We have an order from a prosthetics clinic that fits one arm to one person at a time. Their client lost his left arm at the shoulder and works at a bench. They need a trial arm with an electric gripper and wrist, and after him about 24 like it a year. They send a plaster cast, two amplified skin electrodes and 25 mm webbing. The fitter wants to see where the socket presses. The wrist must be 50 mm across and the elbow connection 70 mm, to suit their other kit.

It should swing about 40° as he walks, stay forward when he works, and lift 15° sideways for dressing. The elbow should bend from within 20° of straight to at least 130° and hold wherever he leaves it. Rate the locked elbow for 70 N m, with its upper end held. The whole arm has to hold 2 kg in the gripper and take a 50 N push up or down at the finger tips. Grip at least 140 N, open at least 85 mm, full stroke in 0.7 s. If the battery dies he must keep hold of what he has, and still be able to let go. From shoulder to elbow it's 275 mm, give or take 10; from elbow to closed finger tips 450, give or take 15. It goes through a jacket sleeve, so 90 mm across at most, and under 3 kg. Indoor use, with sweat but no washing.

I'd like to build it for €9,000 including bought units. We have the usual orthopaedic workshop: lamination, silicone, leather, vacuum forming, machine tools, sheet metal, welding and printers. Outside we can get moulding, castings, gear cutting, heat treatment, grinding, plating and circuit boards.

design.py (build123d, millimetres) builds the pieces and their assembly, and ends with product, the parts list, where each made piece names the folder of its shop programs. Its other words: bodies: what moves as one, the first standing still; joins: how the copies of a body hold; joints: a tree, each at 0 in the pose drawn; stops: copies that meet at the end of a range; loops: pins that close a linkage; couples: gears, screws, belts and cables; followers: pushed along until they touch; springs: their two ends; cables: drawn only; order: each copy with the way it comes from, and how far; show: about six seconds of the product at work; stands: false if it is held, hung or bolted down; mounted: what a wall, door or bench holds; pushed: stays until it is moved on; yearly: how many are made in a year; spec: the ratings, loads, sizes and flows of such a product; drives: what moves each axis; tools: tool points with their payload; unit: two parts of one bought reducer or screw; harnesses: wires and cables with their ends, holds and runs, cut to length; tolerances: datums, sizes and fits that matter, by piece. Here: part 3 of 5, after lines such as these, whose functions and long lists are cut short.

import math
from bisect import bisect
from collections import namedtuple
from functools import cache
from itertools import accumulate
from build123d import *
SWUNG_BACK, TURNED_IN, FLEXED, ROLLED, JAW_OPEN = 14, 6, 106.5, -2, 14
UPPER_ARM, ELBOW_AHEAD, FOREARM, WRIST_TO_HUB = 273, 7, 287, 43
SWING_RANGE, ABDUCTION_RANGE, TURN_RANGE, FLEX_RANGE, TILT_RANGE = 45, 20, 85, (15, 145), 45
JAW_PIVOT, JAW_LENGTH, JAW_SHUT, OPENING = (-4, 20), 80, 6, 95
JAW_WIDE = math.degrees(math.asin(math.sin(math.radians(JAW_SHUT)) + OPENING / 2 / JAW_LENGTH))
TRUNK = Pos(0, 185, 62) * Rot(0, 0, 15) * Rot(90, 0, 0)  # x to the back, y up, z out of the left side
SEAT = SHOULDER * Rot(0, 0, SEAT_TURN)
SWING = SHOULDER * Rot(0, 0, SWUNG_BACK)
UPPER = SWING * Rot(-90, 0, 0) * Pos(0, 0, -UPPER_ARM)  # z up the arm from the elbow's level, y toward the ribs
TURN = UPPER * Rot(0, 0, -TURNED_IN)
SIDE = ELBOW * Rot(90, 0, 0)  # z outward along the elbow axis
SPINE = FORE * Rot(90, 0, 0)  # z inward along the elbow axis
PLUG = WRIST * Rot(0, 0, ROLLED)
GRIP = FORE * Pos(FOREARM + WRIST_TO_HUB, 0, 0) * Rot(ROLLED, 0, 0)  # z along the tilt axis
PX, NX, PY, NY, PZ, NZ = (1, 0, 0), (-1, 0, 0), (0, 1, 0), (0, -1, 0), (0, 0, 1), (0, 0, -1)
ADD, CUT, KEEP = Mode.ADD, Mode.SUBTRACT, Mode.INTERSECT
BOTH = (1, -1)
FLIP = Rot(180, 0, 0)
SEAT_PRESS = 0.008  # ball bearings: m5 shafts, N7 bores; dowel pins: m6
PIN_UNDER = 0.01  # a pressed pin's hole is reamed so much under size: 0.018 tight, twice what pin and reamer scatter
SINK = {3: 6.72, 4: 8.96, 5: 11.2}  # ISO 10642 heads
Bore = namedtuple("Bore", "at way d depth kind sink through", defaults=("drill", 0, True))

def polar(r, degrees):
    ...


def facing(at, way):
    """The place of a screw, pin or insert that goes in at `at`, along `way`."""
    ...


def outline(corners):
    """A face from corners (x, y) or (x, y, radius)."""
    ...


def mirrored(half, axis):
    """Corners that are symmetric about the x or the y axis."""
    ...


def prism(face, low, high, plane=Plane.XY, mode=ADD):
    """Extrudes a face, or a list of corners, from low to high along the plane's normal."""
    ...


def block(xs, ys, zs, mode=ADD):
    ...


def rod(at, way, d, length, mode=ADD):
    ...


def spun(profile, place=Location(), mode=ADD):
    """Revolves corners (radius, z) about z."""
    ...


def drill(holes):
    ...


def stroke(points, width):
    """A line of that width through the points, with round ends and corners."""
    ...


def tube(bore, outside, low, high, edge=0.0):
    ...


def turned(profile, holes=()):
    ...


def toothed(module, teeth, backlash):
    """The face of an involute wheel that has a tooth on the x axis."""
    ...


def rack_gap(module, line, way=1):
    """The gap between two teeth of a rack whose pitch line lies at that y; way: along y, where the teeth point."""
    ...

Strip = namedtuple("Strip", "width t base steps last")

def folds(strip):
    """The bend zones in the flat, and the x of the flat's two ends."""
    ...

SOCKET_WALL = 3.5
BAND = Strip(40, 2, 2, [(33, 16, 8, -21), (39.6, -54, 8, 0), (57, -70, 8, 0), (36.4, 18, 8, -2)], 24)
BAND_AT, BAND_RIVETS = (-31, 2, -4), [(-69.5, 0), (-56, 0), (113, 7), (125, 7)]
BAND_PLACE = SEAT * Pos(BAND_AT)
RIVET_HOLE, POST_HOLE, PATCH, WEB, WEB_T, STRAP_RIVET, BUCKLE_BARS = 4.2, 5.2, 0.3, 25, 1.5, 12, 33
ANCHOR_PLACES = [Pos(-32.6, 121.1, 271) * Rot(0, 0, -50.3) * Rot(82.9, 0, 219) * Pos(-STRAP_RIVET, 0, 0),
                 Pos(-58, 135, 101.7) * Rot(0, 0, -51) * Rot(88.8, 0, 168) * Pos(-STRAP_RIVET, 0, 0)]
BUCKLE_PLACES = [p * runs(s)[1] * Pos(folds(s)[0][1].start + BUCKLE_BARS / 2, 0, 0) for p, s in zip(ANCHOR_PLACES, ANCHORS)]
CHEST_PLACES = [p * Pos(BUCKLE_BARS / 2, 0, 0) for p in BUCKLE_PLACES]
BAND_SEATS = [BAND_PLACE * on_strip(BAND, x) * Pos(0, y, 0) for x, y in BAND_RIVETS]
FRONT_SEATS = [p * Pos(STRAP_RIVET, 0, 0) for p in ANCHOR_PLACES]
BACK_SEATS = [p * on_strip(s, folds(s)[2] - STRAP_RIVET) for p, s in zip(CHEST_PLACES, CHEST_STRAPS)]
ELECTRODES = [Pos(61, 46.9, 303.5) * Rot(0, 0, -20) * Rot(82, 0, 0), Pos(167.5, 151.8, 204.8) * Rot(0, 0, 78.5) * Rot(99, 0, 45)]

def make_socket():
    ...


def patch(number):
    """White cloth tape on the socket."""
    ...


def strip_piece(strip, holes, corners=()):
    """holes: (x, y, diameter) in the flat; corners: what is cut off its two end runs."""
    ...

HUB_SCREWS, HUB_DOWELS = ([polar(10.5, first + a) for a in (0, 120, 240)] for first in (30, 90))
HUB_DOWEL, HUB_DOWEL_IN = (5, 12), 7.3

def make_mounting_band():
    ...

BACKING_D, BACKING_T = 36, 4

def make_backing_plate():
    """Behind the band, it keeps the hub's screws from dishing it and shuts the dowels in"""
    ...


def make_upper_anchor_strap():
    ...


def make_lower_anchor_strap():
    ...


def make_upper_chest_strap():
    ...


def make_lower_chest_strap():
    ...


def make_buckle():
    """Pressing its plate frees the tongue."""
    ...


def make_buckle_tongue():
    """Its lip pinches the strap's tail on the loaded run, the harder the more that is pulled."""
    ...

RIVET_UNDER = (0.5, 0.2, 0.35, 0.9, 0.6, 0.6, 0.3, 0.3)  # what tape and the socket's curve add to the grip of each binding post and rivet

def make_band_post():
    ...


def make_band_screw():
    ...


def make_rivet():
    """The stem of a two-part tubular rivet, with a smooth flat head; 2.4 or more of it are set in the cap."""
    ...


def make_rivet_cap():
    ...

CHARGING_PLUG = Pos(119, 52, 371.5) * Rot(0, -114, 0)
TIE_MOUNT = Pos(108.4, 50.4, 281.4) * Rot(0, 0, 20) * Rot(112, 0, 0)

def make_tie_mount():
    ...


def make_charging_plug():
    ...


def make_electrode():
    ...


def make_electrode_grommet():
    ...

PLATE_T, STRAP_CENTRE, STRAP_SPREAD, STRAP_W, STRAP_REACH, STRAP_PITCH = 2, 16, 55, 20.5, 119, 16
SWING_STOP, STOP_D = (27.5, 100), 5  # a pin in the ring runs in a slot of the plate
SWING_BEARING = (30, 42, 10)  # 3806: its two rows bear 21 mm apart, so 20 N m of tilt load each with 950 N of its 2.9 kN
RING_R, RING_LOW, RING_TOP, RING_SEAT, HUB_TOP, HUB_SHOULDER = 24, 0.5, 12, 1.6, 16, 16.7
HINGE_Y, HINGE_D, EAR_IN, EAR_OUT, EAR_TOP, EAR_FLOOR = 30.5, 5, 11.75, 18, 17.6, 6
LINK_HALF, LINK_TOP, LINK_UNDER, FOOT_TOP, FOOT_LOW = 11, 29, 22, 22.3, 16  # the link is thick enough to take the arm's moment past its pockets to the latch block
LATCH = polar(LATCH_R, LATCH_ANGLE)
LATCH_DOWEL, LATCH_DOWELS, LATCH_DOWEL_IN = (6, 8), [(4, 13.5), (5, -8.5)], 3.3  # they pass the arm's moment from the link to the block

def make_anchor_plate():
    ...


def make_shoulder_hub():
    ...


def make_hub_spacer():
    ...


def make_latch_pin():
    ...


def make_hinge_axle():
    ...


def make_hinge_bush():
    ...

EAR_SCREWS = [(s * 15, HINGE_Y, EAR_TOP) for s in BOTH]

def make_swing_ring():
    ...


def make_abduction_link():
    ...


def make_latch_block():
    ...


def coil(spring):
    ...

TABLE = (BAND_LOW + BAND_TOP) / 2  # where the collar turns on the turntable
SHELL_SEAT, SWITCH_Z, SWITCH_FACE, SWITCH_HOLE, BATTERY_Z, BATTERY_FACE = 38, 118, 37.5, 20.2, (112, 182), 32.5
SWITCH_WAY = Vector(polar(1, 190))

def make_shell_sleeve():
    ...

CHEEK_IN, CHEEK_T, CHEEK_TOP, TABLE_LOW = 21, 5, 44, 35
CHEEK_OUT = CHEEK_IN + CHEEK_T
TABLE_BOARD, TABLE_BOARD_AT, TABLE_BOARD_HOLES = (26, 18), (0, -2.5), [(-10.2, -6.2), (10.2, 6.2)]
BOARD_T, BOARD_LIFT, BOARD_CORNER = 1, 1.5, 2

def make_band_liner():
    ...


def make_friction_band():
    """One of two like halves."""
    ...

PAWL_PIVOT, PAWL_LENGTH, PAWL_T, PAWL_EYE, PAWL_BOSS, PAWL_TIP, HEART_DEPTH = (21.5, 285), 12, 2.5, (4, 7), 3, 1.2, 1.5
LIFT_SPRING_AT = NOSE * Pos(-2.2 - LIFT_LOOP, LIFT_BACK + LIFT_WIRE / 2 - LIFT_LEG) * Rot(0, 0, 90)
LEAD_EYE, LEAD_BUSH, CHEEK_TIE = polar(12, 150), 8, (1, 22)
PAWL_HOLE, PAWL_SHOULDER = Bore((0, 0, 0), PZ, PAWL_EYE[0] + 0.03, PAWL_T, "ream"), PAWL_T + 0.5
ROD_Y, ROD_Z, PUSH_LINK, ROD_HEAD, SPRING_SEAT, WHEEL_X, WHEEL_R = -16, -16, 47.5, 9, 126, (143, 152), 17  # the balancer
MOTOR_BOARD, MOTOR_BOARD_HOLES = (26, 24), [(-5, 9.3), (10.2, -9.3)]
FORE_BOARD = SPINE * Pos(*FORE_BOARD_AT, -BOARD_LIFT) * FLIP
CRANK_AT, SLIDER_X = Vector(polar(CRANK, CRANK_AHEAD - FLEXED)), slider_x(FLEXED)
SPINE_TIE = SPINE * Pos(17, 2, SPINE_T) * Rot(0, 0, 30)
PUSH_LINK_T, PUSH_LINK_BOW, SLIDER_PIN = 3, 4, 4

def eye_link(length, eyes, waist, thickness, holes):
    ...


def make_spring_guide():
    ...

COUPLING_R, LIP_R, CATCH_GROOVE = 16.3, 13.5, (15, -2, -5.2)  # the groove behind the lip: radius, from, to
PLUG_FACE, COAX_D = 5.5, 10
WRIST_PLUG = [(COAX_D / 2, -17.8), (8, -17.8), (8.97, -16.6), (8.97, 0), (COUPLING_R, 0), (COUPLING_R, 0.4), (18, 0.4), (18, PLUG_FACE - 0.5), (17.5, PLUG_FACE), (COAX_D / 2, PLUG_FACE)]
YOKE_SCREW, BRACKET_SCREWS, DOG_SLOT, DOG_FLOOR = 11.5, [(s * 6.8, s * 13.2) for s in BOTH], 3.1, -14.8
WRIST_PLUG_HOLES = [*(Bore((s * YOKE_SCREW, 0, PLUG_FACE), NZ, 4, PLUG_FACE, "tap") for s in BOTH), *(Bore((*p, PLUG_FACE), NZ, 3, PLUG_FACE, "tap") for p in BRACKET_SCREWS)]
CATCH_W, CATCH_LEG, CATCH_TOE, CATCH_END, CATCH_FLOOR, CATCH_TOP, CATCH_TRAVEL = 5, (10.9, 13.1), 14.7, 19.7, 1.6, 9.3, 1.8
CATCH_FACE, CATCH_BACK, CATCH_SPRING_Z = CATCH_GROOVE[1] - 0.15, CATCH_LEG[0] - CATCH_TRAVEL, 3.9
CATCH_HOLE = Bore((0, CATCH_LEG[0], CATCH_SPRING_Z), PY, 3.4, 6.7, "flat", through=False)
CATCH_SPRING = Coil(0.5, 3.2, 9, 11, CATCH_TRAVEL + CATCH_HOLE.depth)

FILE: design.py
CATCH_WINDOW = mirrored([(CATCH_W / 2 + 1.1, y, 1.05) for y in (CATCH_BACK, CATCH_LEG[1])], "y")


def make_wrist_plug():
    with BuildPart() as plug:
        spun(WRIST_PLUG)
        block((-10, 10), (-DOG_SLOT / 2, DOG_SLOT / 2), (-18, DOG_FLOOR), CUT)
        for side in (Plane.XY, Plane.XY.rotated((0, 0, 180))):
            prism(CATCH_WINDOW, 0, PLUG_FACE, side, CUT)
            prism(mirrored([(CATCH_W / 2 + 0.05, y) for y in (CATCH_LEG[0], 20)], "y"), CATCH_FLOOR, PLUG_FACE, side, CUT)
        drill(WRIST_PLUG_HOLES)
    return plug.part


def make_wrist_catch():
    (back, front), tip_z = CATCH_LEG, CATCH_GROOVE[2] + 0.3
    with BuildPart() as catch:
        prism([(back, CATCH_TOP), (back, tip_z), (front - 0.2, tip_z), (CATCH_TOE, CATCH_FACE - 0.6), (CATCH_TOE, CATCH_FACE), (front, CATCH_FACE), (front, CATCH_FLOOR),
               (CATCH_END, CATCH_FLOOR), (CATCH_END, CATCH_TOP)], -CATCH_W / 2, CATCH_W / 2, Plane.YZ)
        drill([CATCH_HOLE])
    return catch.part


def make_catch_spring():
    return coil(CATCH_SPRING)


YOKE_IN, YOKE_T, YOKE_NOSE, YOKE_BEND, YOKE_X = 19.2, 2, 7.5, 3, PLUG_FACE - WRIST_TO_HUB
YOKE_W = 17.6  # its edges meet the jaws' pivot pins at the ends of the tilt
YOKE_LEG, YOKE_BASE = YOKE_NOSE - YOKE_X - YOKE_T - YOKE_BEND, 2 * (YOKE_IN - YOKE_BEND)
YOKE = Strip(YOKE_W, YOKE_T, 1, [(YOKE_LEG, 90, YOKE_BEND, 0), (YOKE_BASE, 90, YOKE_BEND, 0)], YOKE_LEG)
YOKE_PLACE = GRIP * Pos(YOKE_X, 0, YOKE_BASE / 2) * Rot(0, 90, 0)
YOKE_HOLES = [(YOKE_BASE / 2, 0, LEAD_BUSH), *((YOKE_BASE / 2 + s * YOKE_SCREW, 0, 4.5) for s in BOTH)]
YOKE_PIVOTS = [(folds(YOKE)[1] + YOKE_NOSE, 0, 5.1), (folds(YOKE)[2] - YOKE_NOSE, 0, 5.1)]
YOKE_CORNERS = [[(x + e, s * 10), (x - e * 25, s * 10), (x - e * 4.4, s * YOKE_NOSE), (x + e, s * 2.1)] for x, e in zip(folds(YOKE)[1:], (-1, 1)) for s in BOTH]
HUB_R, SADDLE = 27.5, -30.5
WRIST_KEY_X, WRIST_KEY_HALF, WRIST_KEY_T, KEY_BOSS = (-40.6, -32), 19.5, 1.8, (3.8, 17.4)  # the boss: half its width, and where it starts
WELL_HALF = 5


def make_tilt_yoke():
    return strip_piece(YOKE, YOKE_HOLES + YOKE_PIVOTS, YOKE_CORNERS)


def bracket_outline(out=0.0):
    return mirrored([(15 + out, -25.5, 7), (23 + out, 0, 45), (15 + out, 25.5, 7)], "y")


def wrist_band():
    with BuildPart() as band:
        block(WRIST_KEY_X, (0, 25), (-WRIST_KEY_HALF, WRIST_KEY_HALF))
        prism(bracket_outline(WRIST_KEY_T / 2), *WRIST_KEY_X, Plane.YZ, KEEP)
        chamfer([e for e in band.edges().filter_by(Axis.X, reverse=True) if e.center().Y > 15], 0.8)
        prism(bracket_outline(-WRIST_KEY_T / 2), *WRIST_KEY_X, Plane.YZ, CUT)
    return band.part


def make_wrist_bracket():
    back, recess_x, recess_half = 0.6 - WRIST_TO_HUB, (WRIST_KEY_X[0] - 0.3, WRIST_KEY_X[1] + 0.3), WRIST_KEY_HALF + 0.3
    with BuildPart() as bracket:
        prism(bracket_outline(), back, -20, Plane.YZ)
        fillet(bracket.edges().group_by(Axis.X)[0], 1)
        prism(mirrored([(SADDLE, 22, 1.5), (-10, 22)], "x"), -30, 30, Plane.XZ, CUT)
        rod((0, 0, -30), PZ, 2 * HUB_R + 1, 60, CUT)
        rod((back, 0, 0), PX, 36.3, YOKE_X - back, CUT)
        block((YOKE_X - 0.2, -20), (-YOKE_W / 2 - 0.2, YOKE_W / 2 + 0.2), (-YOKE_IN - YOKE_T - 0.3, YOKE_IN + YOKE_T + 0.3), CUT)
        add(FLIP * wrist_band())  # the guard round the well
        prism(mirrored([(back - 1, WELL_HALF), (recess_x[1], WELL_HALF, 2.5)], "x"), CATCH_END - CATCH_TRAVEL - 0.3, 25, Plane.XZ, CUT)
        block((back, CATCH_TOP + 0.2 - WRIST_TO_HUB), (-25, 25), (-CATCH_W / 2 - 0.25, CATCH_W / 2 + 0.25), CUT)
        with BuildPart(mode=CUT):
            block(recess_x, (0, 25), (-recess_half, recess_half))
            prism(bracket_outline(-WRIST_KEY_T / 2 - CATCH_TRAVEL - 0.3), *recess_x, Plane.YZ, CUT)
            block((recess_x[0], YOKE_X), (0, 25), (-9, 9))
            block((YOKE_X, recess_x[1]), (KEY_BOSS[1] - CATCH_TRAVEL - 0.3, 25), (-KEY_BOSS[0] - 0.3, KEY_BOSS[0] + 0.3))
        drill([Bore((SADDLE, y, -x), NX, 3.4, SADDLE - YOKE_X, sink=SINK[3]) for x, y in BRACKET_SCREWS])
    return bracket.part

def make_wrist_key():
    with BuildPart() as key:
        add(wrist_band())
        with BuildPart(mode=CUT):  # its face is waisted
            rod((WRIST_KEY_X[1] + 72, 0, 0), PY, 150, 25)
            prism(bracket_outline(0.2), *WRIST_KEY_X, Plane.YZ, CUT)
        block((YOKE_X + 0.3, WRIST_KEY_X[1]), (KEY_BOSS[1], CATCH_END + 0.6), (-KEY_BOSS[0], KEY_BOSS[0]))
        block((-WRIST_TO_HUB, CATCH_TOP + 0.05 - WRIST_TO_HUB), (0, CATCH_END), (-CATCH_W / 2 - 0.05, CATCH_W / 2 + 0.05), CUT)
    return key.part


FRAME_IN, FRAME_OUT, BOSS_TOP, BLOCK_HALF, BLOCK_T, KEYED = 11.5, 15, 17.2, 10.5, 7, 0.8
# Tilt: two disc springs a side, rim to rim, press with 620 N on a dry bronze washer and are 0.5 from flat. Both sides hold 3.1 N m, and 2 kg in the jaws ask 2.4.
# 26 N at the tips tilt it, where the upper arm's band slips at 33. The shim is chosen at assembly, from 0.1 to 0.5: each 0.1 is 0.4 N m
BOSS_D, PILOT_D, PILOT_TOP, TILT_SHOULDER, DISC_T, TILT_SHIM = 15, 9, 18.4, 5, 0.7, 0.3
DISC_RIM = (YOKE_IN + YOKE_T + TILT_SHIM + PILOT_TOP + TILT_SHOULDER) / 2
FRICTION_WASHER = tube(PILOT_D + 0.1, BOSS_D, 0, YOKE_IN - BOSS_TOP)
BLOCK_FACES, SCREW_BEARING = (-17, 8), (4, 7, 2.5)  # MR74, in which the screw's journals can slide
THRUST_BEARING, THRUST_WASHER, THRUST_SEAT = (4, 14, 2), 1, 4.2  # AXK 0414 at each end, 8 kN static: closing or opening, the screw pushes with 1.94 kN
JAW_HEEL, JAW_STOP_LOW, CLIP_AT, CLIP_SCREW = 8, 9, (-6, -9.6), (-6, -13.8)
JAW_STOP = [tuple(Vector(JAW_PIVOT) + Vector(x, -JAW_HEEL).rotate(Axis.Z, JAW_WIDE))[:2] for x in (-8.5, -3.7)]  # the face that a jaw's heel meets, wide open
BLOCKS_X = (BLOCK_FACES[0] - BLOCK_T / 2, BLOCK_FACES[1] + BLOCK_T / 2)
FRAME_SCREW, MOTOR_SCREW, MOTOR_X, MOTOR_D = 7.5, 9.5, (15, 53), 22
GUIDE = (25, -5)  # from a jaw's pivots to those of its guide link
GUIDE_PIVOT = (JAW_PIVOT[0] + GUIDE[0], JAW_PIVOT[1] + GUIDE[1])
# Safety release, on the inner side: that guide link's root is an eccentric, which the grip pulls past centre against a stop.
# 36 N on its lever turn it at full grip; the finger tip then falls back by 3 to 4.5 mm and the hand wheel turns freely
THROW, SAFETY_RANGE, SAFETY_STOP = Vector(-0.8, -0.6), (-1, 110), (8, 189)
ECCENTRIC_AT = Vector(GUIDE_PIVOT) - THROW
GRIP_BOARD_X, LID_SCREW, HAND_WHEEL_AT, KEY_AT = 23, (4, 14), (30, 4), (24, 8)
GRIP_BOARD = GRIP * Pos(GRIP_BOARD_X, 0, FRAME_OUT + BOARD_LIFT)
FRAME_T, KEYWAYS = FRAME_OUT - FRAME_IN, [(-35, BLOCK_FACES[0] + 0.02), (BLOCK_FACES[1] - 0.1, MOTOR_X[0] + 0.1)]


def frame_holes(lower):
    through = lambda p, d, kind, **more: Bore((*tuple(p)[:2], FRAME_OUT), NZ, d, FRAME_T, kind, **more)
    shared = [Bore((0, 0, PILOT_TOP), NZ, 4, PILOT_TOP - JAW_STOP_LOW, "tap"), through((GUIDE_PIVOT[0], GUIDE_PIVOT[1] * (-1 if lower else 1)), 5 - PIN_UNDER, "ream"),
              *(through((x, s * y), d, kind) for (x, y), d, kind in ((JAW_PIVOT, 5 - PIN_UNDER, "ream"), (LID_SCREW, 2, "tap")) for s in BOTH),
              *(through((x, s * FRAME_SCREW), 3.3, "drill", sink=SINK[3]) for x in BLOCKS_X for s in BOTH)]
    if lower:
        return [*shared, through(ECCENTRIC_AT, 7, "ream"), through(ECCENTRIC_AT + polar(*SAFETY_STOP), 3 - PIN_UNDER, "ream"), through((HAND_WHEEL_AT[0], -HAND_WHEEL_AT[1]), 4.8, "drill")]
    return [*shared, through((ECCENTRIC_AT.X, -ECCENTRIC_AT.Y), 3, "ream"), through(CLIP_SCREW, 2, "tap"), *(through((GRIP_BOARD_X + x, y), 2, "tap") for x, y in MOTOR_BOARD_HOLES)]


def frame_plate(lower):
    """The pad on its inner face guides the rack and stops the jaws."""
    with BuildPart() as plate:
        prism(mirrored([(-25, 7.5, 3), (-21.5, 14, 2), (-11.8, 14, 2.6), (-11.8, 27.8, 7.7), (3.8, 27.8, 7.7), (3.8, 17, 2.6), (9, 17, 5), (19.5, 20.2, 4), (27, 20.2, 4.5), (27, 13, 2.6),
                        (37, 13, 3)], "x"), FRAME_IN, FRAME_OUT)
        rod((0, 0, FRAME_OUT), PZ, BOSS_D, BOSS_TOP - FRAME_OUT)
        rod((0, 0, BOSS_TOP), PZ, PILOT_D, PILOT_TOP - BOSS_TOP)
        prism(mirrored([(-15, 5.5, 1), (-7.4, 5.5, 6.5), *JAW_STOP, (3.5, JAW_STOP[1][1], 1)], "x"), JAW_STOP_LOW, FRAME_IN)
        for keyway in KEYWAYS:
            block(keyway, (-30, 30), (FRAME_IN, FRAME_IN + KEYED), CUT)
        drill(frame_holes(lower))
    return plate.part


def make_frame_plate():
    return frame_plate(False)


def make_lower_frame_plate():
    return frame_plate(True)


BLOCK_END, HEAD_SLOT = FRAME_IN + KEYED, (5.4, 2)  # the slot takes the heads of the motor's screws
BEARING_BLOCK_HOLES = [Bore((0, 0, 0), PZ, SCREW_BEARING[1] - SEAT_PRESS, BLOCK_T, "ream"), *(Bore((s * MOTOR_SCREW, 0, 0), PZ, 2.3, BLOCK_T) for s in BOTH),
                       *(Bore((s * BLOCK_END, t * FRAME_SCREW, BLOCK_T / 2), (-s, 0, 0), 3, 6.2, "tap", through=False) for s in BOTH for t in BOTH)]


def make_bearing_block():
    with BuildPart() as bearing_block:
        prism(mirrored([(-BLOCK_END, BLOCK_HALF, 0.5), (BLOCK_END, BLOCK_HALF, 0.5)], "x"), 0, BLOCK_T)
        rod((0, 0, 0), PZ, THRUST_BEARING[1] + 0.3, THRUST_SEAT, CUT)
        block((-BLOCK_END, BLOCK_END), (-HEAD_SLOT[0] / 2, HEAD_SLOT[0] / 2), (0, HEAD_SLOT[1]), CUT)
        drill(BEARING_BLOCK_HOLES)
    return bearing_block.part


def make_friction_washer():
    return turned(FRICTION_WASHER)


# An M6 screw, whose lead angle of 3.4 degrees locks the grip, runs in a bronze nut and moves a rack between the two jaws' sectors.
# Full grip loads a hardened tooth with 970 N: 280 MPa at its root, 910 MPa on its flank, and 17 MPa on the nut's thread.
MODULE, TEETH, SECTOR_W, BACKLASH, DRIVE_PIN, JAW_MID = 1, 26, 10, 0.15, 8.4, 25
SECTOR_R, TOOTH_PITCH = MODULE * TEETH / 2, math.pi * MODULE
SECTOR_TURN = 90 + JAW_MID  # from the middle one of its five teeth to the jaw's line
RACK_LINE, RACK_END, RACK_HALF, RACK_RATIO = JAW_PIVOT[1] - SECTOR_R, 2 * TOOTH_PITCH, JAW_STOP_LOW - 0.1, math.radians(SECTOR_R)
RACK_X = JAW_PIVOT[0] + RACK_RATIO * (JAW_OPEN - JAW_MID)
SCREW_D, NUT_D, NUT_END, COLLAR_T, END_PLAY, JOURNAL_R, TANG = 6, 9, 6.2, 2, 0.25, SCREW_BEARING[0] / 2 - 0.01, (2.5, 4)
RACK_HOLE, NUT_HOLE = Bore((RACK_END, 0, 0), NX, NUT_D, 2 * RACK_END, "tap"), Bore((0, 0, NUT_END), NZ, SCREW_D, 2 * NUT_END, "tap")
RACK_NUT, THRUST_COLLAR = tube(0, NUT_D, -NUT_END, NUT_END, 0.5), tube(THRUST_BEARING[0] + 0.1, 13, 0, COLLAR_T)
COLLAR_PROUD = THRUST_WASHER + THRUST_BEARING[2] + COLLAR_T - THRUST_SEAT
SCREW_SHOULDERS, SCREW_ENDS = (BLOCK_FACES[0] + COLLAR_PROUD + END_PLAY, BLOCK_FACES[1] - COLLAR_PROUD), (BLOCK_FACES[0] - BLOCK_T, MOTOR_X[0] + TANG[1])
GRIP_SCREW = [(0, SCREW_ENDS[0]), (JOURNAL_R - 0.3, SCREW_ENDS[0]), (JOURNAL_R, SCREW_ENDS[0] + 0.3), (JOURNAL_R, SCREW_SHOULDERS[0]), *((SCREW_D / 2, x) for x in SCREW_SHOULDERS),
              (JOURNAL_R, SCREW_SHOULDERS[1]), (JOURNAL_R, SCREW_ENDS[1] - 0.3), (JOURNAL_R - 0.3, SCREW_ENDS[1]), (0, SCREW_ENDS[1])]
SECTOR_BLANK = tube(5.03, MODULE * (TEETH + 2), -SECTOR_W / 2, SECTOR_W / 2)
SECTOR_HOLES = [Bore((*polar(DRIVE_PIN, SECTOR_TURN), SECTOR_W / 2), NZ, 3 - PIN_UNDER, SECTOR_W, "ream")]


def make_grip_screw():
    with BuildPart() as spindle:
        spun(GRIP_SCREW)
        for s in BOTH:
            block((-3, 3), (s * TANG[0] / 2, s * 3), (MOTOR_X[0], SCREW_ENDS[1]), CUT)
    return spindle.part


def make_thrust_collar():
    return turned(THRUST_COLLAR)


def make_rack_nut():
    return turned(RACK_NUT, [NUT_HOLE])


def make_rack():
    gap = rack_gap(MODULE, RACK_LINE)
    with BuildPart() as rack:
        Box(2 * RACK_END, 2 * (RACK_LINE + MODULE), 2 * RACK_HALF)
        for side in (0, 180):
            for k in range(-2, 3):
                prism(Rot(0, 0, side) * Pos(k * TOOTH_PITCH, 0, 0) * gap, -RACK_HALF, RACK_HALF, mode=CUT)
        drill([RACK_HOLE])
    return rack.part


def sector_outline():
    first, last = (s * 2.5 * 360 / TEETH - SECTOR_TURN for s in (-1, 1))
    with BuildSketch() as sector:
        Circle(7)
        add(stroke([(0, 0), (DRIVE_PIN, 0)], 6.4))
        add(outline([polar(6.9, first - 50), polar(11, first), polar(24, first), polar(24, last), polar(11, last), (DRIVE_PIN + 1.9, -2.5), (DRIVE_PIN + 1.4, 2.8), (3.2, 6.2)]))
    return sector.sketch


def make_sector():
    with BuildPart() as piece:
        prism(toothed(MODULE, TEETH, BACKLASH), -SECTOR_W / 2, SECTOR_W / 2)
        prism(Rot(0, 0, SECTOR_TURN) * sector_outline(), -SECTOR_W, SECTOR_W, mode=KEEP)
        rod((0, 0, -SECTOR_W), PZ, 2 * SECTOR_BLANK[0][0], 2 * SECTOR_W, CUT)
        drill(SECTOR_HOLES)
    return piece.part


# A jaw: x from its pivot to the knuckle, y outward
JAW_HALF, JAW_ROOT, JAW_BACK, FINGER_HALF, FORK = 14, FRAME_IN - 0.15, -3.8, 10, 10.25
JAW_CREST, KNUCKLE_R, JAW_WAIST = (16, 10), 6, -2  # the waist clears the guide link's root
JAW_SLOPE = (JAW_CREST[1] - KNUCKLE_R) / (JAW_LENGTH + KNUCKLE_R - JAW_CREST[0])
JAW_NORMAL = Vector(JAW_SLOPE, 1).normalized()
JAW_SCREWS = [Vector(22, JAW_CREST[1] - (22 - JAW_CREST[0]) * JAW_SLOPE, s * 11.8) for s in BOTH]
JAW_HOLES = [Bore((0, 0, JAW_ROOT), NZ, 5.03, 2 * JAW_ROOT, "ream"), Bore((DRIVE_PIN, 0, JAW_ROOT), NZ, 3 - PIN_UNDER, 2 * JAW_ROOT, "ream"),
             Bore((JAW_LENGTH, 0, JAW_HALF), NZ, 4 - PIN_UNDER, 2 * JAW_HALF, "ream"),
             *(Bore(tuple(p), tuple(-JAW_NORMAL), 2, 5.8, "tap", through=False) for p in JAW_SCREWS)]
JAW_SLOT, JAW_POCKET, JAW_GAP, JAW_FLOOR = 15, 25, JAW_LENGTH - 9, 4
JAW_CUTS = [(mirrored([(-10, SECTOR_W / 2 + 0.05), (JAW_SLOT, SECTOR_W / 2 + 0.05, 3.2)], "x"), 12), (mirrored([(JAW_POCKET, FORK, 3.2), (90, FORK)], "x"), JAW_FLOOR),
            (mirrored([(JAW_GAP - 1.5, FORK, 3.2), (90, FORK)], "x"), 12)]  # from the inner side: outline and floor


def jaw_plan(out):
    """The jaw's outline, or that of its cover."""
    end = JAW_LENGTH + KNUCKLE_R + out
    return [(-8 - out, 7.3 + out, 7.8 + out), (-8 - out, -JAW_HEEL - out, 1 + out), (3, -JAW_HEEL - out, 7), (13.5, JAW_WAIST, 8), (33, JAW_WAIST, 8), (40, JAW_BACK, 8), (68, JAW_BACK, 8),
            (74, -KNUCKLE_R, 8), (end, -KNUCKLE_R, 5.8), (end, KNUCKLE_R + out, 5.8 + out), (JAW_CREST[0], JAW_CREST[1] + out, 30)]


def make_jaw():
    with BuildPart() as jaw:
        prism(jaw_plan(0), -JAW_HALF, JAW_HALF)
        for s in BOTH:
            block((-10, JAW_SLOT), (-12, 12), (s * JAW_ROOT, s * 15), CUT)
        for corners, floor in JAW_CUTS:
            prism(corners, -floor, 12, Plane.XZ, CUT)
        drill(JAW_HOLES)
    return jaw.part


JAW_COVER_T, TONGUE_ROOT, TONGUE_END = 2.2, JAW_GAP - 6.5, JAW_GAP + 2.5
# A sunk tongue with a seam round it closes the gap behind the finger
TONGUE = [(TONGUE_ROOT, 15), (TONGUE_ROOT, 8.3), (TONGUE_ROOT + 0.6, 8.3), (TONGUE_ROOT + 0.6, 8.9), (TONGUE_END, 8), (TONGUE_END, -15), (95, -15), (95, 15)]


def make_jaw_cover():
    with BuildPart() as cover:
        prism(jaw_plan(JAW_COVER_T), -20, 20)
        prism(mirrored([(-12, 18.8), (12, 18.8, 8), (21, 16.2, 8), (90, 15.8)], "x"), -15, 15, Plane.XZ, KEEP)
        fillet([e for e in cover.edges() if min(abs(v.Z) for v in e.vertices()) > 15 and abs(e.center().Z) > 15 and e.bounding_box().size.X > 0.01], 1.4)
        prism([(-15, -15), (JAW_SLOT + 1, -15), (JAW_SLOT + 1, 3, 3), (-15, 4.5)], -20, 20, mode=CUT)
        prism(jaw_plan(0.02), -JAW_HALF - 0.15, JAW_HALF + 0.15, mode=CUT)
        block((0, JAW_LENGTH + KNUCKLE_R + 0.1), (-15, 0), (-JAW_HALF - 0.15, JAW_HALF + 0.15), CUT)
        with BuildPart(mode=CUT):
            prism(jaw_plan(0.5), -FRAME_OUT - 0.4, FRAME_OUT + 0.4)
            block((-15, JAW_SLOT + 1), (-15, 15), (-20, 20), KEEP)
        prism(TONGUE, -FORK, FORK, mode=CUT)
        for s in BOTH:
            block((TONGUE_ROOT, 95), (-15, 15), (s * (FORK - 0.6), s * FORK), CUT)
        for p in JAW_SCREWS:
            drill([Bore(p + JAW_NORMAL * 3, -JAW_NORMAL, 2.3, 3), Bore(p + JAW_NORMAL * 3, -JAW_NORMAL, 4.2, 2, "flat", through=False)])
    return cover.part


# A finger: x forward from the knuckle, y outward
PAD_T, TIP_T, TIP_SCREW, TIP_SHANK, FINGER_END, GUIDE_T, FINGER_FALL = 1.5, 5, 25, (19, 4.5), 34.2, 3, 6
PAD_FACE = -JAW_PIVOT[1] - JAW_LENGTH * math.sin(math.radians(JAW_SHUT))
TIP_FACE = PAD_FACE + PAD_T
FINGER_HOLES = [Bore((0, 0, FINGER_HALF), NZ, 4.1, 2 * FINGER_HALF), Bore((*GUIDE, FINGER_HALF), NZ, 3.05, 2 * FINGER_HALF)]
GUIDE_HOLES = [Bore((x, 0, GUIDE_T), NZ, d, GUIDE_T, "ream") for x, d in ((0, 5.03), (JAW_LENGTH, 3.03))]
# Full grip pulls a guide link with 930 N; two steel braces in each finger lead that to the knuckle, past the plastic
BRACE_T, BRACE_LOW, BRACE_LENGTH, BRACE_ANGLE = 1.5, GUIDE_T / 2 + 0.1, math.hypot(*GUIDE), math.degrees(math.atan2(GUIDE[1], GUIDE[0]))
BRACE_HOLES = [Bore((x, 0, BRACE_T), NZ, d, BRACE_T, "ream") for x, d in ((0, 4.03), (BRACE_LENGTH, 3 - PIN_UNDER))]
INSERT_HOLE = Bore((TIP_SCREW, TIP_FACE + TIP_T, 0), PY, 4, 7, "flat", through=False)


def make_finger():
    with BuildPart() as finger:
        prism([(-7.5, 9.5, 7.3), (-7.5, -6, 6), (7, -13, 10), (15, TIP_FACE, 2), (38, TIP_FACE, 2), (33, 0, 7)], -FINGER_HALF, FINGER_HALF)
        fillet(finger.edges().filter_by(Axis.Z, reverse=True), 1.8)
        prism(mirrored([(-20, 12), (0, 12), (29.5, 9.3, 9)], "x"), -25, 45, Plane.XZ.rotated((0, 0, 12)), KEEP)
        reach = lambda angle, side: Vector(GUIDE) + Vector(polar(45, 180 + angle)) + Vector(polar(3, angle + side * 90))
        corners = [Vector(GUIDE) + Vector(polar(3, JAW_SHUT - FINGER_FALL + 90)), reach(JAW_SHUT - FINGER_FALL, 1), reach(JAW_WIDE, -1), Vector(GUIDE) + Vector(polar(3, JAW_WIDE - 90))]
        prism([(p.X, p.Y) for p in corners], -GUIDE_T / 2 - 0.25, GUIDE_T / 2 + 0.25, mode=CUT)
        rod((*GUIDE, -GUIDE_T / 2 - 0.25), PZ, 7.4, GUIDE_T + 0.5, CUT)
        mouth = polar(45, 180 + JAW_WIDE)
        brace_way = Face(outline([(0, 0), mouth, (mouth[0] + GUIDE[0], mouth[1] + GUIDE[1]), GUIDE]).outer_wire().offset_2d(4.5))
        for s in BOTH:
            prism(brace_way, *sorted((s * (BRACE_LOW - 0.15), s * (BRACE_LOW + BRACE_T + 0.15))), mode=CUT)
        block((TIP_SHANK[0] - 0.2, 40), (-35, TIP_FACE + TIP_T), (-TIP_SHANK[1] - 0.1, TIP_SHANK[1] + 0.1), CUT)
        prism([(29, -35), (29, TIP_FACE + TIP_T), (FINGER_END, TIP_FACE + TIP_T, 0.8), (FINGER_END, 0), (40, 0), (40, -35)], -12, 12, mode=CUT)
        drill([*FINGER_HOLES, INSERT_HOLE])
    return finger.part


TIP_OUTLINE = [(TIP_SHANK[0], TIP_SHANK[1], 2), (TIP_SHANK[0], -TIP_SHANK[1], 2), (39.5, -TIP_SHANK[1], 2.6), (39.5, -18, 2.5), (51, -13, 9), (51, 10, 13), (31.3, 10, 2), (31.3, TIP_SHANK[1], 2.6)]
PAD_OUTLINE = [(33, 8.5, 1), (33, -3, 1), (41, -3, 3), (41, -15, 1), (49.5, -11.5, 7), (49.5, 8.5, 11)]
TIP_EDGE = 1.5


def tip_holes(side):
    return [Bore((TIP_SCREW, 0, 0), (0, 0, -side), 3.4, TIP_T, sink=SINK[3])]


def tip(side):
    """A hook that points down; its gripping face lies on z = 0."""
    with BuildPart() as hook:
        prism(TIP_OUTLINE, -TIP_T, 0)
        fillet(hook.edges().group_by(Axis.Z)[0], TIP_EDGE)
        drill(tip_holes(1))
        if side < 0:
            mirror(about=Plane.XY, mode=Mode.REPLACE)
    return hook.part


def make_outer_tip():
    return tip(1)


def make_inner_tip():
    return tip(-1)


def make_tip_pad():
    with BuildPart() as pad:
        prism(PAD_OUTLINE, 0, PAD_T)
    return pad.part


def make_guide_link():
    return eye_link(JAW_LENGTH, (3.75, 3.3), 4.6, GUIDE_T, GUIDE_HOLES)


def make_finger_brace():
    return eye_link(BRACE_LENGTH, (4.2, 3.4), 5.5, BRACE_T, BRACE_HOLES)


SAFETY_LOW, SAFETY_T, SAFETY_W, SAFETY_FLATS = 19.4, 2, 5, 4.4
# The eccentric is hardened, and its pin is ground plain from plate to plate: full grip bends it to 510 MPa in the middle, and to 80 MPa at its step
SAFETY_TOP, THROW_Z, THROW_D = SAFETY_LOW + SAFETY_T, (-FRAME_IN, FRAME_IN), 4.98
ECCENTRIC = [(0, -14.8), (1.2, -14.8), (1.48, -14.5), (1.48, THROW_Z[0]), (3.48, THROW_Z[0]), (3.48, SAFETY_LOW), (3, SAFETY_LOW), (3, SAFETY_TOP - 0.2), (2, SAFETY_TOP - 0.2),
             (2, 23), (1.7, 23.3), (0, 23.3)]
EAR_OFF = math.degrees(math.asin((SAFETY_W + 3) / 2 / SAFETY_STOP[0]))
SAFETY_LINE = [polar(7.5, SAFETY_STOP[1] + EAR_OFF + SAFETY_RANGE[1]), (0, 0), polar(7.5, SAFETY_STOP[1] - EAR_OFF + SAFETY_RANGE[0]), (-12, 12), (-23, 16.5)]  # tail, hub, arm


def make_safety_eccentric():
    with BuildPart() as eccentric:
        spun(ECCENTRIC)
        spun(tube(THROW_D, 12, *THROW_Z), Pos(THROW), CUT)
        for s in BOTH:
            block((-4, 4), (s * SAFETY_FLATS / 2, s * 4), (SAFETY_LOW, SAFETY_TOP), CUT)
    return eccentric.part


def make_safety_lever():
    with BuildPart() as lever:
        prism(stroke(SAFETY_LINE, SAFETY_W), 0, SAFETY_T)
        rod((0, 0, 0), PZ, 10, SAFETY_T)
        with BuildPart(mode=CUT):
            rod((0, 0, 0), PZ, 6.2, SAFETY_T)
            Box(8, SAFETY_FLATS + 0.1, 8, mode=KEEP)
    return lever.part


LID_LOW, LID_TOP, LID_NOSE, LID_WALL, LID_SEAT, CAP_R = 19.3, 27, (31, 16), 1.6, 22, 17.5


def lid_plan(inset):
    big, small = HUB_R - inset, LID_NOSE[1] - inset
    lean = math.degrees(math.acos((big - small) / LID_NOSE[0]))
    with BuildSketch() as plan:
        with BuildLine():
            back = ThreePointArc(polar(big, lean), (-big, 0), polar(big, -lean))
            front = ThreePointArc(*(Vector(LID_NOSE[0], 0) + Vector(polar(small, a)) for a in (lean, 0, -lean)))
            Line(back @ 0, front @ 0)
            Line(back @ 1, front @ 1)
        make_face()
    return plan.sketch


def lid_body(inset):
    with BuildPart() as lid:
        prism(lid_plan(inset), LID_LOW - inset, LID_TOP - inset)
        fillet(lid.edges().group_by(Axis.Z)[-1], 6.5 - inset)
    return lid.part


def dome(radius, low, high, at=(0, 0), mode=ADD):
    rise = high - low
    sphere = (radius ** 2 + rise ** 2) / (2 * rise)
    add(Pos(*at, high - sphere) * Solid.make_sphere(sphere, angle1=math.degrees(math.asin(1 - rise / sphere))), mode=mode)


def lid():
    """What the two body covers share: shell, skirt, screw posts and the slot in which the yoke swings."""
    add(lid_body(0))
    add(lid_body(LID_WALL), mode=CUT)
    for s in BOTH:
        rod((LID_SCREW[0], s * LID_SCREW[1], FRAME_OUT), PZ, 6.4, LID_TOP - FRAME_OUT - 1)
        prism([(8, FRAME_OUT + 0.2), (35.5, FRAME_OUT + 0.2), (35.5, LID_SEAT), (24, LID_TOP - 1.3), (8, LID_TOP - 1.3)], *sorted((s * 13.4, s * 14.8)), Plane.XZ)
    side = [Vector(x, YOKE_W / 2 + 0.4).rotate(Axis.Z, -TILT_RANGE) for x in (0, -50)]
    prism(mirrored([(p.X, p.Y) for p in side], "x"), LID_LOW - 1, YOKE_IN + YOKE_T + 0.4, mode=CUT)


def lid_holes():
    for s in BOTH:
        at = (LID_SCREW[0], s * LID_SCREW[1], 35)
        drill([Bore(at, NZ, 2.3, 35 - FRAME_OUT), Bore(at, NZ, 4.4, 35 - LID_SEAT, "flat", through=False)])


SOLDER, KEY_SWITCH = 0.07, 1.6  # B3U-1000P, over its plunger
KEY_R, KEY_LOW, KEY_GUIDE, KEY_TRAVEL, KEY_FLOAT = 7.5, FRAME_OUT + BOARD_LIFT + BOARD_T + SOLDER + KEY_SWITCH, 22.5, 0.2, 0.45
KEY_GROOVE = KEY_GUIDE - KEY_FLOAT - 0.65  # the key rests on the switch and floats both ways, so that a tall switch isn't held on and a low one is still reached


def make_top_cover():
    with BuildPart() as cover:
        lid()
        rod((*KEY_AT, KEY_GUIDE), PZ, 7, LID_TOP - KEY_GUIDE - 1)
        lid_holes()
        drill([Bore((*KEY_AT, LID_TOP), NZ, 4.25, LID_TOP - KEY_GUIDE), Bore((0, 0, LID_TOP), NZ, 16, 3)])
    return cover.part


HAND_WHEEL_D, HAND_WHEEL_Z, SHAFT_END, WHEEL_SEAT = 24, (26, 31.5), 28.5, 29.8


def make_bottom_cover():
    wheel = (HAND_WHEEL_AT[0], -HAND_WHEEL_AT[1])
    with BuildPart() as well:
        add(lid_body(LID_WALL / 2))
        rod((*wheel, HAND_WHEEL_Z[0] - 2), PZ, HAND_WHEEL_D + 4, 10, KEEP)
    with BuildPart() as boss:
        add(lid_body(LID_WALL / 2))
        rod(ECCENTRIC_AT + (0, 0, SAFETY_TOP), PZ, 10, 10, KEEP)
    with BuildPart() as cover:
        lid()
        dome(21.5, LID_TOP - 0.4, 31)
        add([well.part, boss.part])
        rod((0, 0, 0), PZ, 11, MAGNET_LOW + 0.6, CUT)  # room for the tilt screw's head
        rod(ECCENTRIC_AT, PZ, 21.5, SAFETY_TOP + 0.5, CUT)
        rod(ECCENTRIC_AT, PZ, 4.6, ECCENTRIC[-1][1] + 0.5, CUT)
        prism(Pos(ECCENTRIC_AT) * stroke(SAFETY_LINE[2:], SAFETY_W + 1.5), LID_LOW, SAFETY_TOP + 0.5, mode=CUT)
        rod((*wheel, HAND_WHEEL_Z[0] - 0.5), PZ, HAND_WHEEL_D + 1, 10, CUT)
        rod((*wheel, LID_LOW), PZ, 9, 10, CUT)
        lid_holes()
    return cover.part


def make_gripper_key():
    with BuildPart() as key:
        under = LID_TOP + KEY_TRAVEL + KEY_FLOAT
        spun([(0, KEY_LOW), (1.5, KEY_LOW), (2, KEY_LOW + 0.5), (2, KEY_GROOVE), (1.6, KEY_GROOVE), (1.6, KEY_GROOVE + 0.7), (2, KEY_GROOVE + 0.7), (2, under),
              (KEY_R, under), (KEY_R, under + 0.7), (0, under + 0.7)])  # groove for DIN 6799 size 3.2
        dome(KEY_R, under + 0.7, under + 2.1)
    return key.part


MAGNET_LOW = PILOT_TOP + TILT_SHOULDER + 2.1


def make_hub_cap():
    """A magnet holds it on the tilt screw, so that it lifts off the cover's screws."""
    with BuildPart() as cap:
        dome(CAP_R, LID_TOP, 33)
        rod((0, 0, LID_TOP), NZ, 15.7, LID_TOP - MAGNET_LOW - 0.1)
        rod((0, 0, MAGNET_LOW), PZ, 6.1, 3, CUT)
        for angle in range(50, 360, 90):
            with Locations((*polar(15, angle), 44.3)):
                Sphere(14.5, mode=CUT)
    return cap.part


def make_hand_wheel():
    with BuildPart() as wheel:
        spun([(0, 17), (4, 17), (4, HAND_WHEEL_Z[0]), (HAND_WHEEL_D / 2, HAND_WHEEL_Z[0]), (HAND_WHEEL_D / 2, HAND_WHEEL_Z[1] - 1, 2.5), (5, HAND_WHEEL_Z[1]), (0, HAND_WHEEL_Z[1])])
        for angle in range(0, 360, 30):
            rod((*polar(HAND_WHEEL_D / 2 + 1, angle), 20), PZ, 3, 12, CUT)
        with BuildPart(mode=CUT):
            rod((0, 0, 17), PZ, 4.15, SHAFT_END - 17)
            block((1.57, 3), (-3, 3), (17, SHAFT_END), CUT)
        drill([Bore((0, 0, SHAFT_END), PZ, 2.3, 3), Bore((0, 0, 33), NZ, 4.4, 33 - WHEEL_SEAT, "flat", through=False)])
    return wheel.part


GROOVE_ARC = 76


def make_hub_wall():
    """Two pegs place it on the rear bearing block; the lead swings in the notch of its upper rim."""
    with BuildPart() as wall:
        spun(tube(2 * HUB_R - 2.2, 2 * HUB_R + 1, -18.8, 18.8))
        block((-30, -14.5), (-30, 30), (-20, 20), KEEP)
        block((-30, 0), (-19, 19), (FRAME_OUT, 20), CUT)
        for s in BOTH:
            rod((JAW_PIVOT[0], s * JAW_PIVOT[1], -20), PZ, 21.6, 40, CUT)
            spun(tube(2 * HUB_R, 60, s * 12.7 - 0.3, s * 12.7 + 0.3), mode=CUT)
        block((0.8 - HUB_R, SCREW_ENDS[0]), (-5, 5), (-FRAME_IN, FRAME_IN))
        rod((SCREW_ENDS[0], 0, 0), NX, 6, 1, CUT)
        for s in BOTH:
            rod((SCREW_ENDS[0], 0, s * MOTOR_SCREW), PX, 2, 2.5)
        for z in (-5, -3, 3, 5):
            revolve(Rot(0, 0, 180 - GROOVE_ARC / 2) * (Plane.XZ * outline(tube(2 * HUB_R, 60, z - 0.45, z + 0.45))), Axis.Z, GROOVE_ARC, mode=CUT)
    return wall.part


def make_nose_cap():
    with BuildPart() as nose:
        prism(mirrored([(37.5, 13), (55, 13, 6)], "x"), -23.5, 23.5)
        fillet([e for e in nose.edges().filter_by(Axis.Z, reverse=True) if e.center().X > 38], 5)
        rod((37, 0, 0), PX, MOTOR_D + 0.2, MOTOR_X[1] - 37 + 0.05, CUT)
        for s in BOTH:
            prism(lid_plan(-0.3), *sorted((s * (LID_LOW - 0.3), s * 30)), mode=CUT)
            block((37, 43), (-14, 14), (s * (LID_LOW - 0.3), s * 30), CUT)
            prism(mirrored([(37, 9.5), (52, 9.5, 5)], "x"), *sorted((s * 7, s * 21.5)), mode=CUT)
    return nose.part


def make_grip_motor():
    with BuildPart() as motor:
        rod((MOTOR_X[0], 0, 0), PX, MOTOR_D, MOTOR_X[1] - MOTOR_X[0])
        chamfer(motor.edges().group_by(Axis.X)[-1], 1)
        rod((MOTOR_X[0], 0, 0), PX, 9.1, HAND_WHEEL_AT[0] + 2 - MOTOR_X[0], CUT)
        rod((*HAND_WHEEL_AT, -4.9), NZ, 4.1, 8, CUT)
        drill([Bore((MOTOR_X[0], 0, s * MOTOR_SCREW), PX, 2, 4, through=False) for s in BOTH])
    return motor.part


def make_grip_output():
    with BuildPart() as output:
        rod((0, 0, 0.1), PZ, 9, HAND_WHEEL_AT[0] + 1.85 - MOTOR_X[0])
        block((-2.2, 2.2), (-TANG[0] / 2 - 0.03, TANG[0] / 2 + 0.03), (0, TANG[1] + 0.5), CUT)
    return output.part


def make_override_shaft():
    with BuildPart() as shaft:
        rod((0, 0, 4.95), PZ, 4, SHAFT_END - 4.95)
        rod((0, 0, SHAFT_END), NZ, 2, 6, CUT)
        block((1.5, 3), (-3, 3), (16, SHAFT_END), CUT)
    return shaft.part


# ---------------------------------------------------------------- standard parts
HEADS = {"ISO7380": {3: (5.7, 1.65, 2), 4: (7.6, 2.2, 2.5), 5: (9.5, 2.75, 3)}, "ISO4762": {3: (5.5, 3, 2.5)}, "ISO7045": {2: (4, 1.6, 0), 4: (8, 3.1, 0)},
         "TAPPING": {2.2: (4.2, 1.8, 0)}, "ISO10642": {d: (SINK[d], 0, key) for d, key in ((3, 2), (4, 2.5), (5, 3))}, "ISO4026": {3: (3, 0, 1.5)}}  # across, high, key


def recess(top, key, depth):
    with BuildSketch(Plane.XY.offset(top)) as hexagon:
        RegularPolygon(key / 2, 6, major_radius=False)
    extrude(hexagon.sketch, -depth, mode=CUT)


@cache
def screw(name):
    standard, size = name.split()
    d, length = map(float, size.lstrip("M").split("x"))
    across, high, key = HEADS[standard][d]
    r, big = d / 2, across / 2
    head = {"ISO10642": [(r, r - big), (big, 0)], "ISO4026": [(r, 0)], "ISO4762": [(r, 0), (big, 0), (big, high - 0.3), (big - 0.3, high)],
            "ISO7380": [(r, 0), (big, 0), (big, 0.2 * high), (0.75 * big, 0.75 * high, high), (0.42 * big, high)]}.get(standard, [(r, 0), (big, 0), (big, 0.6 * high, 0.4 * high), (0.6 * big, high)])
    point = [(0.2, -length), (r, 0.8 * d - length)] if standard == "TAPPING" else [(0.8 * r, -length), (r, 0.2 * r - length)]
    with BuildPart() as fastener:
        spun([(0, -length), *point, *head, (0, high)])
        if key:
            recess(high, key, 0.4 * d)
        else:
            for a, b in ((0.5, 0.12), (0.12, 0.5)):
                block((-a * d, a * d), (-b * d, b * d), (0.4 * high, high), CUT)
    return fastener.part


@cache
def dowel(d, length):
    return turned(tube(0, d + SEAT_PRESS, 0, length, d / 10))


@cache
def ring(bore, outside, width):
    return turned(tube(bore, outside, 0, width))


def bearing_ring(size, outer):
    bore, outside, width = size
    middle = bore + (0.4 if size == SWING_BEARING else 0.32) * (outside - bore)
    return ring(middle + 0.1, outside, width) if outer else ring(bore, middle, width)


def make_guide_nut():
    with BuildPart() as nut:
        with BuildSketch():
            RegularPolygon(5.5 / 2, 6, major_radius=False)
            Circle(1.5, mode=CUT)
        extrude(amount=2.4)
    return nut.part


def make_lead_bush():
    r = LEAD_BUSH / 2 + 0.04
    return turned([(3.2, 0.6, 0.5), (3.2, -CHEEK_T, 0.5), (r - 0.2, -CHEEK_T), (r, 0.6 - CHEEK_T), (r, 0), (4.8, 0), (4.8, 0.6)])


def circlip(groove, outside, thickness, mouth):
    with BuildPart() as clip:
        spun(tube(groove, outside, 0, thickness))
        block((0, outside), (-mouth / 2, mouth / 2), (0, thickness), CUT)
    return clip.part


def make_disc_spring():
    """As fitted: 0.3 of its 0.55 of cone is pressed out."""
    cone = PILOT_TOP + TILT_SHOULDER - DISC_RIM - DISC_T
    return turned([(2.6, cone), (BOSS_D / 2, 0), (BOSS_D / 2, DISC_T), (2.6, DISC_T + cone)])


def make_cable_clip():
    with BuildPart() as clip:
        rod((CLIP_AT[0] - 2, CLIP_AT[1], 1.9), PX, 3.8, 4)
        block((CLIP_AT[0] - 2, CLIP_AT[0] + 2), (CLIP_SCREW[1] - 2.4, CLIP_AT[1]), (0, 1))
        rod((CLIP_AT[0] - 2, CLIP_AT[1], 1.9), PX, 2.4, 4, CUT)
        rod((*CLIP_SCREW, 0), PZ, 2.2, 1, CUT)
    return clip.part


def shoulder_screw(d, shoulder, thread_d, length, head):
    r, big, tip = thread_d / 2, head / 2, -shoulder - length
    with BuildPart() as pivot:
        spun([(0, tip), (0.8 * r, tip), (r, tip + 0.2 * r), (r, -shoulder), (d / 2 - 0.02, -shoulder), (d / 2 - 0.02, 0), (big, 0), (big, 1.7), (big - 0.3, 2), (0, 2)])
        recess(2, d / 2, 1.8)
    return pivot.part


def make_tilt_screw():
    return shoulder_screw(5, TILT_SHOULDER, 4, 6, 10)


def make_pawl_screw():
    return shoulder_screw(PAWL_EYE[0], PAWL_SHOULDER, 3, 4, 6.5)


# ---------------------------------------------------------------- places
HINGE = SWING * Pos(0, HINGE_Y, RING_TOP) * Rot(0, 90, 0)
HALVES = [GRIP, GRIP * FLIP]  # the outer jaw and the top, then the inner jaw and the bottom
JAWS = [h * Pos(JAW_PIVOT) * Rot(0, 0, JAW_OPEN) for h in HALVES]
FINGERS = [j * Pos(JAW_LENGTH, 0, 0) * Rot(0, 0, -JAW_OPEN) for j in JAWS]
TIPS = [f * Pos(0, TIP_FACE, 0) * Rot(s * 90, 0, 0) for f, s in zip(FINGERS, BOTH)]
HAND_WHEEL = GRIP * Pos(HAND_WHEEL_AT) * FLIP
TABLE_BOARD_PLACE = TURN * Pos(*TABLE_BOARD_AT, TABLE + BOARD_LIFT)

BOARD_SPOTS = [place * Pos(p) for place, holes in ((TABLE_BOARD_PLACE, TABLE_BOARD_HOLES), (FORE_BOARD, MOTOR_BOARD_HOLES), (GRIP_BOARD, MOTOR_BOARD_HOLES)) for p in holes]
LIFT_SPRING_PLACE = SIDE * LIFT_SPRING_AT * Pos(0, 0, CHEEK_OUT)
SWITCH_PLACE = UPPER * Plane(SWITCH_WAY * SWITCH_FACE + Vector(0, 0, SWITCH_Z), PZ, SWITCH_WAY).location
PUSH_LINK_PLACE = SPINE * Pos(CRANK_AT.X, CRANK_AT.Y, -ROD_Y - PUSH_LINK_T / 2) * Rot(0, 0, math.degrees(math.asin((ROD_Z - CRANK_AT.Y) / PUSH_LINK)))


def along_screw(x):
    return GRIP * Pos(x, 0, 0) * Rot(0, 90, 0)


BLOCKS = [along_screw(BLOCK_FACES[0]) * FLIP, along_screw(BLOCK_FACES[1])]  # z away from the rack
CATCHES = [PLUG, PLUG * Rot(0, 0, 180)]
SAFETY = HALVES[1] * Pos(ECCENTRIC_AT)


if __name__ == "__main__":
    buckle, electrode, stem, liner, half_band, pivot = make_buckle(), make_electrode(), make_rivet(), make_band_liner(), make_friction_band(), make_tilt_screw()
    band_post, band_screw, strap_cap, friction_washer = make_band_post(), make_band_screw(), make_rivet_cap(), make_friction_washer()
    tongue, grommet, shell_sleeve = make_buckle_tongue(), make_electrode_grommet(), make_shell_sleeve()
    catch, catch_spring, spring_guide = make_wrist_catch(), make_catch_spring(), make_spring_guide()
    bearing_block, thrust_collar, sector = make_bearing_block(), make_thrust_collar(), make_sector()
    tie_mount, lead_bush, disc_spring, brace = make_tie_mount(), make_lead_bush(), make_disc_spring(), make_finger_brace()
    jaw, jaw_cover, finger, guide_link, pad = make_jaw(), make_jaw_cover(), make_finger(), make_guide_link(), make_tip_pad()
    assembly = Compound(children=[
        TRUNK * make_socket(),  # Socket-1
        TRUNK * patch(0),  # Upper patch-1
        TRUNK * patch(1),  # Lower patch-1
        TRUNK * patch(2),  # Band patch-1
        TRUNK * patch(3),  # Rear patch-1
        TRUNK * patch(4),  # Side patch-1
        *[p * grommet for p in ELECTRODES],  # Electrode grommet
        *[p * electrode for p in ELECTRODES],  # Electrode
        CHARGING_PLUG * make_charging_plug(),  # Charging plug-1
        *[p * tie_mount for p in (TIE_MOUNT, SPINE_TIE)],  # Tie mount
        BAND_PLACE * make_mounting_band(),  # Mounting band-1
        ANCHOR_PLACES[0] * make_upper_anchor_strap(),  # Upper anchor strap-1
        ANCHOR_PLACES[1] * make_lower_anchor_strap(),  # Lower anchor strap-1
        *[p * buckle for p in BUCKLE_PLACES],  # Buckle
        *[p * tongue for p in BUCKLE_PLACES],  # Buckle tongue
        CHEST_PLACES[0] * make_upper_chest_strap(),  # Upper chest strap-1
        CHEST_PLACES[1] * make_lower_chest_strap(),  # Lower chest strap-1
        *[p * Pos(0, 0, -SOCKET_WALL - under) * stem for p, under in zip(FRONT_SEATS + BACK_SEATS, RIVET_UNDER[4:])],  # Rivet
        *[p * Pos(0, 0, BAND.t) * band_post for p in BAND_SEATS],  # Band post
        *[p * Pos(0, 0, -SOCKET_WALL - under) * band_screw for p, under in zip(BAND_SEATS, RIVET_UNDER)],  # Band screw
        *[p * Pos(0, 0, WEB_T) * strap_cap for p in FRONT_SEATS + BACK_SEATS],  # Strap rivet cap

        SEAT * Pos(0, 0, -PLATE_T) * make_anchor_plate(),  # Anchor plate-1
        SWING * Pos(*polar(*SWING_STOP), 0.1 - PLATE_T) * dowel(STOP_D, 8),  # Swing stop pin-1
        SEAT * make_shoulder_hub(),  # Shoulder hub-1
        SEAT * make_hub_spacer(),  # Hub spacer-1
        *[SEAT * Pos(*p, HUB_DOWEL_IN + 0.1 - HUB_DOWEL[1]) * dowel(*HUB_DOWEL) for p in HUB_DOWELS],  # Hub dowel
        SEAT * Pos(0, 0, BAND_AT[2] - BACKING_T) * make_backing_plate(),  # Backing plate-1
        *[SEAT * facing((*p, BAND_AT[2] - BACKING_T), PZ) * screw("ISO7380 M4x16") for p in HUB_SCREWS],  # Hub screw
        SWING * Pos(0, 0, RING_SEAT) * bearing_ring(SWING_BEARING, False),  # Swing bearing inner-1
        SWING * Pos(0, 0, RING_SEAT) * bearing_ring(SWING_BEARING, True),  # Swing bearing outer-1
        SWING * make_swing_ring(),  # Swing ring-1
        HINGE * make_hinge_axle(),  # Hinge axle-1
        *[SWING * Pos(x, y, RING_TOP + HINGE_D / 2 + 2.98) * screw("ISO4026 M3x3") for x, y, _ in EAR_SCREWS],  # Axle set screw
        HINGE * Pos(0, 0, -EAR_IN) * ring(5.3, 10, 0.5),  # Wave washer-1
        HINGE * make_hinge_bush(),  # Hinge bush-1
        SWING * make_abduction_link(),  # Abduction link-1
        SWING * make_latch_block(),  # Latch block-1
        *[SWING * Pos(*p, LINK_UNDER + LATCH_DOWEL_IN - LATCH_DOWEL[1]) * dowel(*LATCH_DOWEL) for p in LATCH_DOWELS],  # Latch dowel
        SWING * Pos(*LATCH, HUB_TOP) * make_latch_pin(),  # Latch pin-1
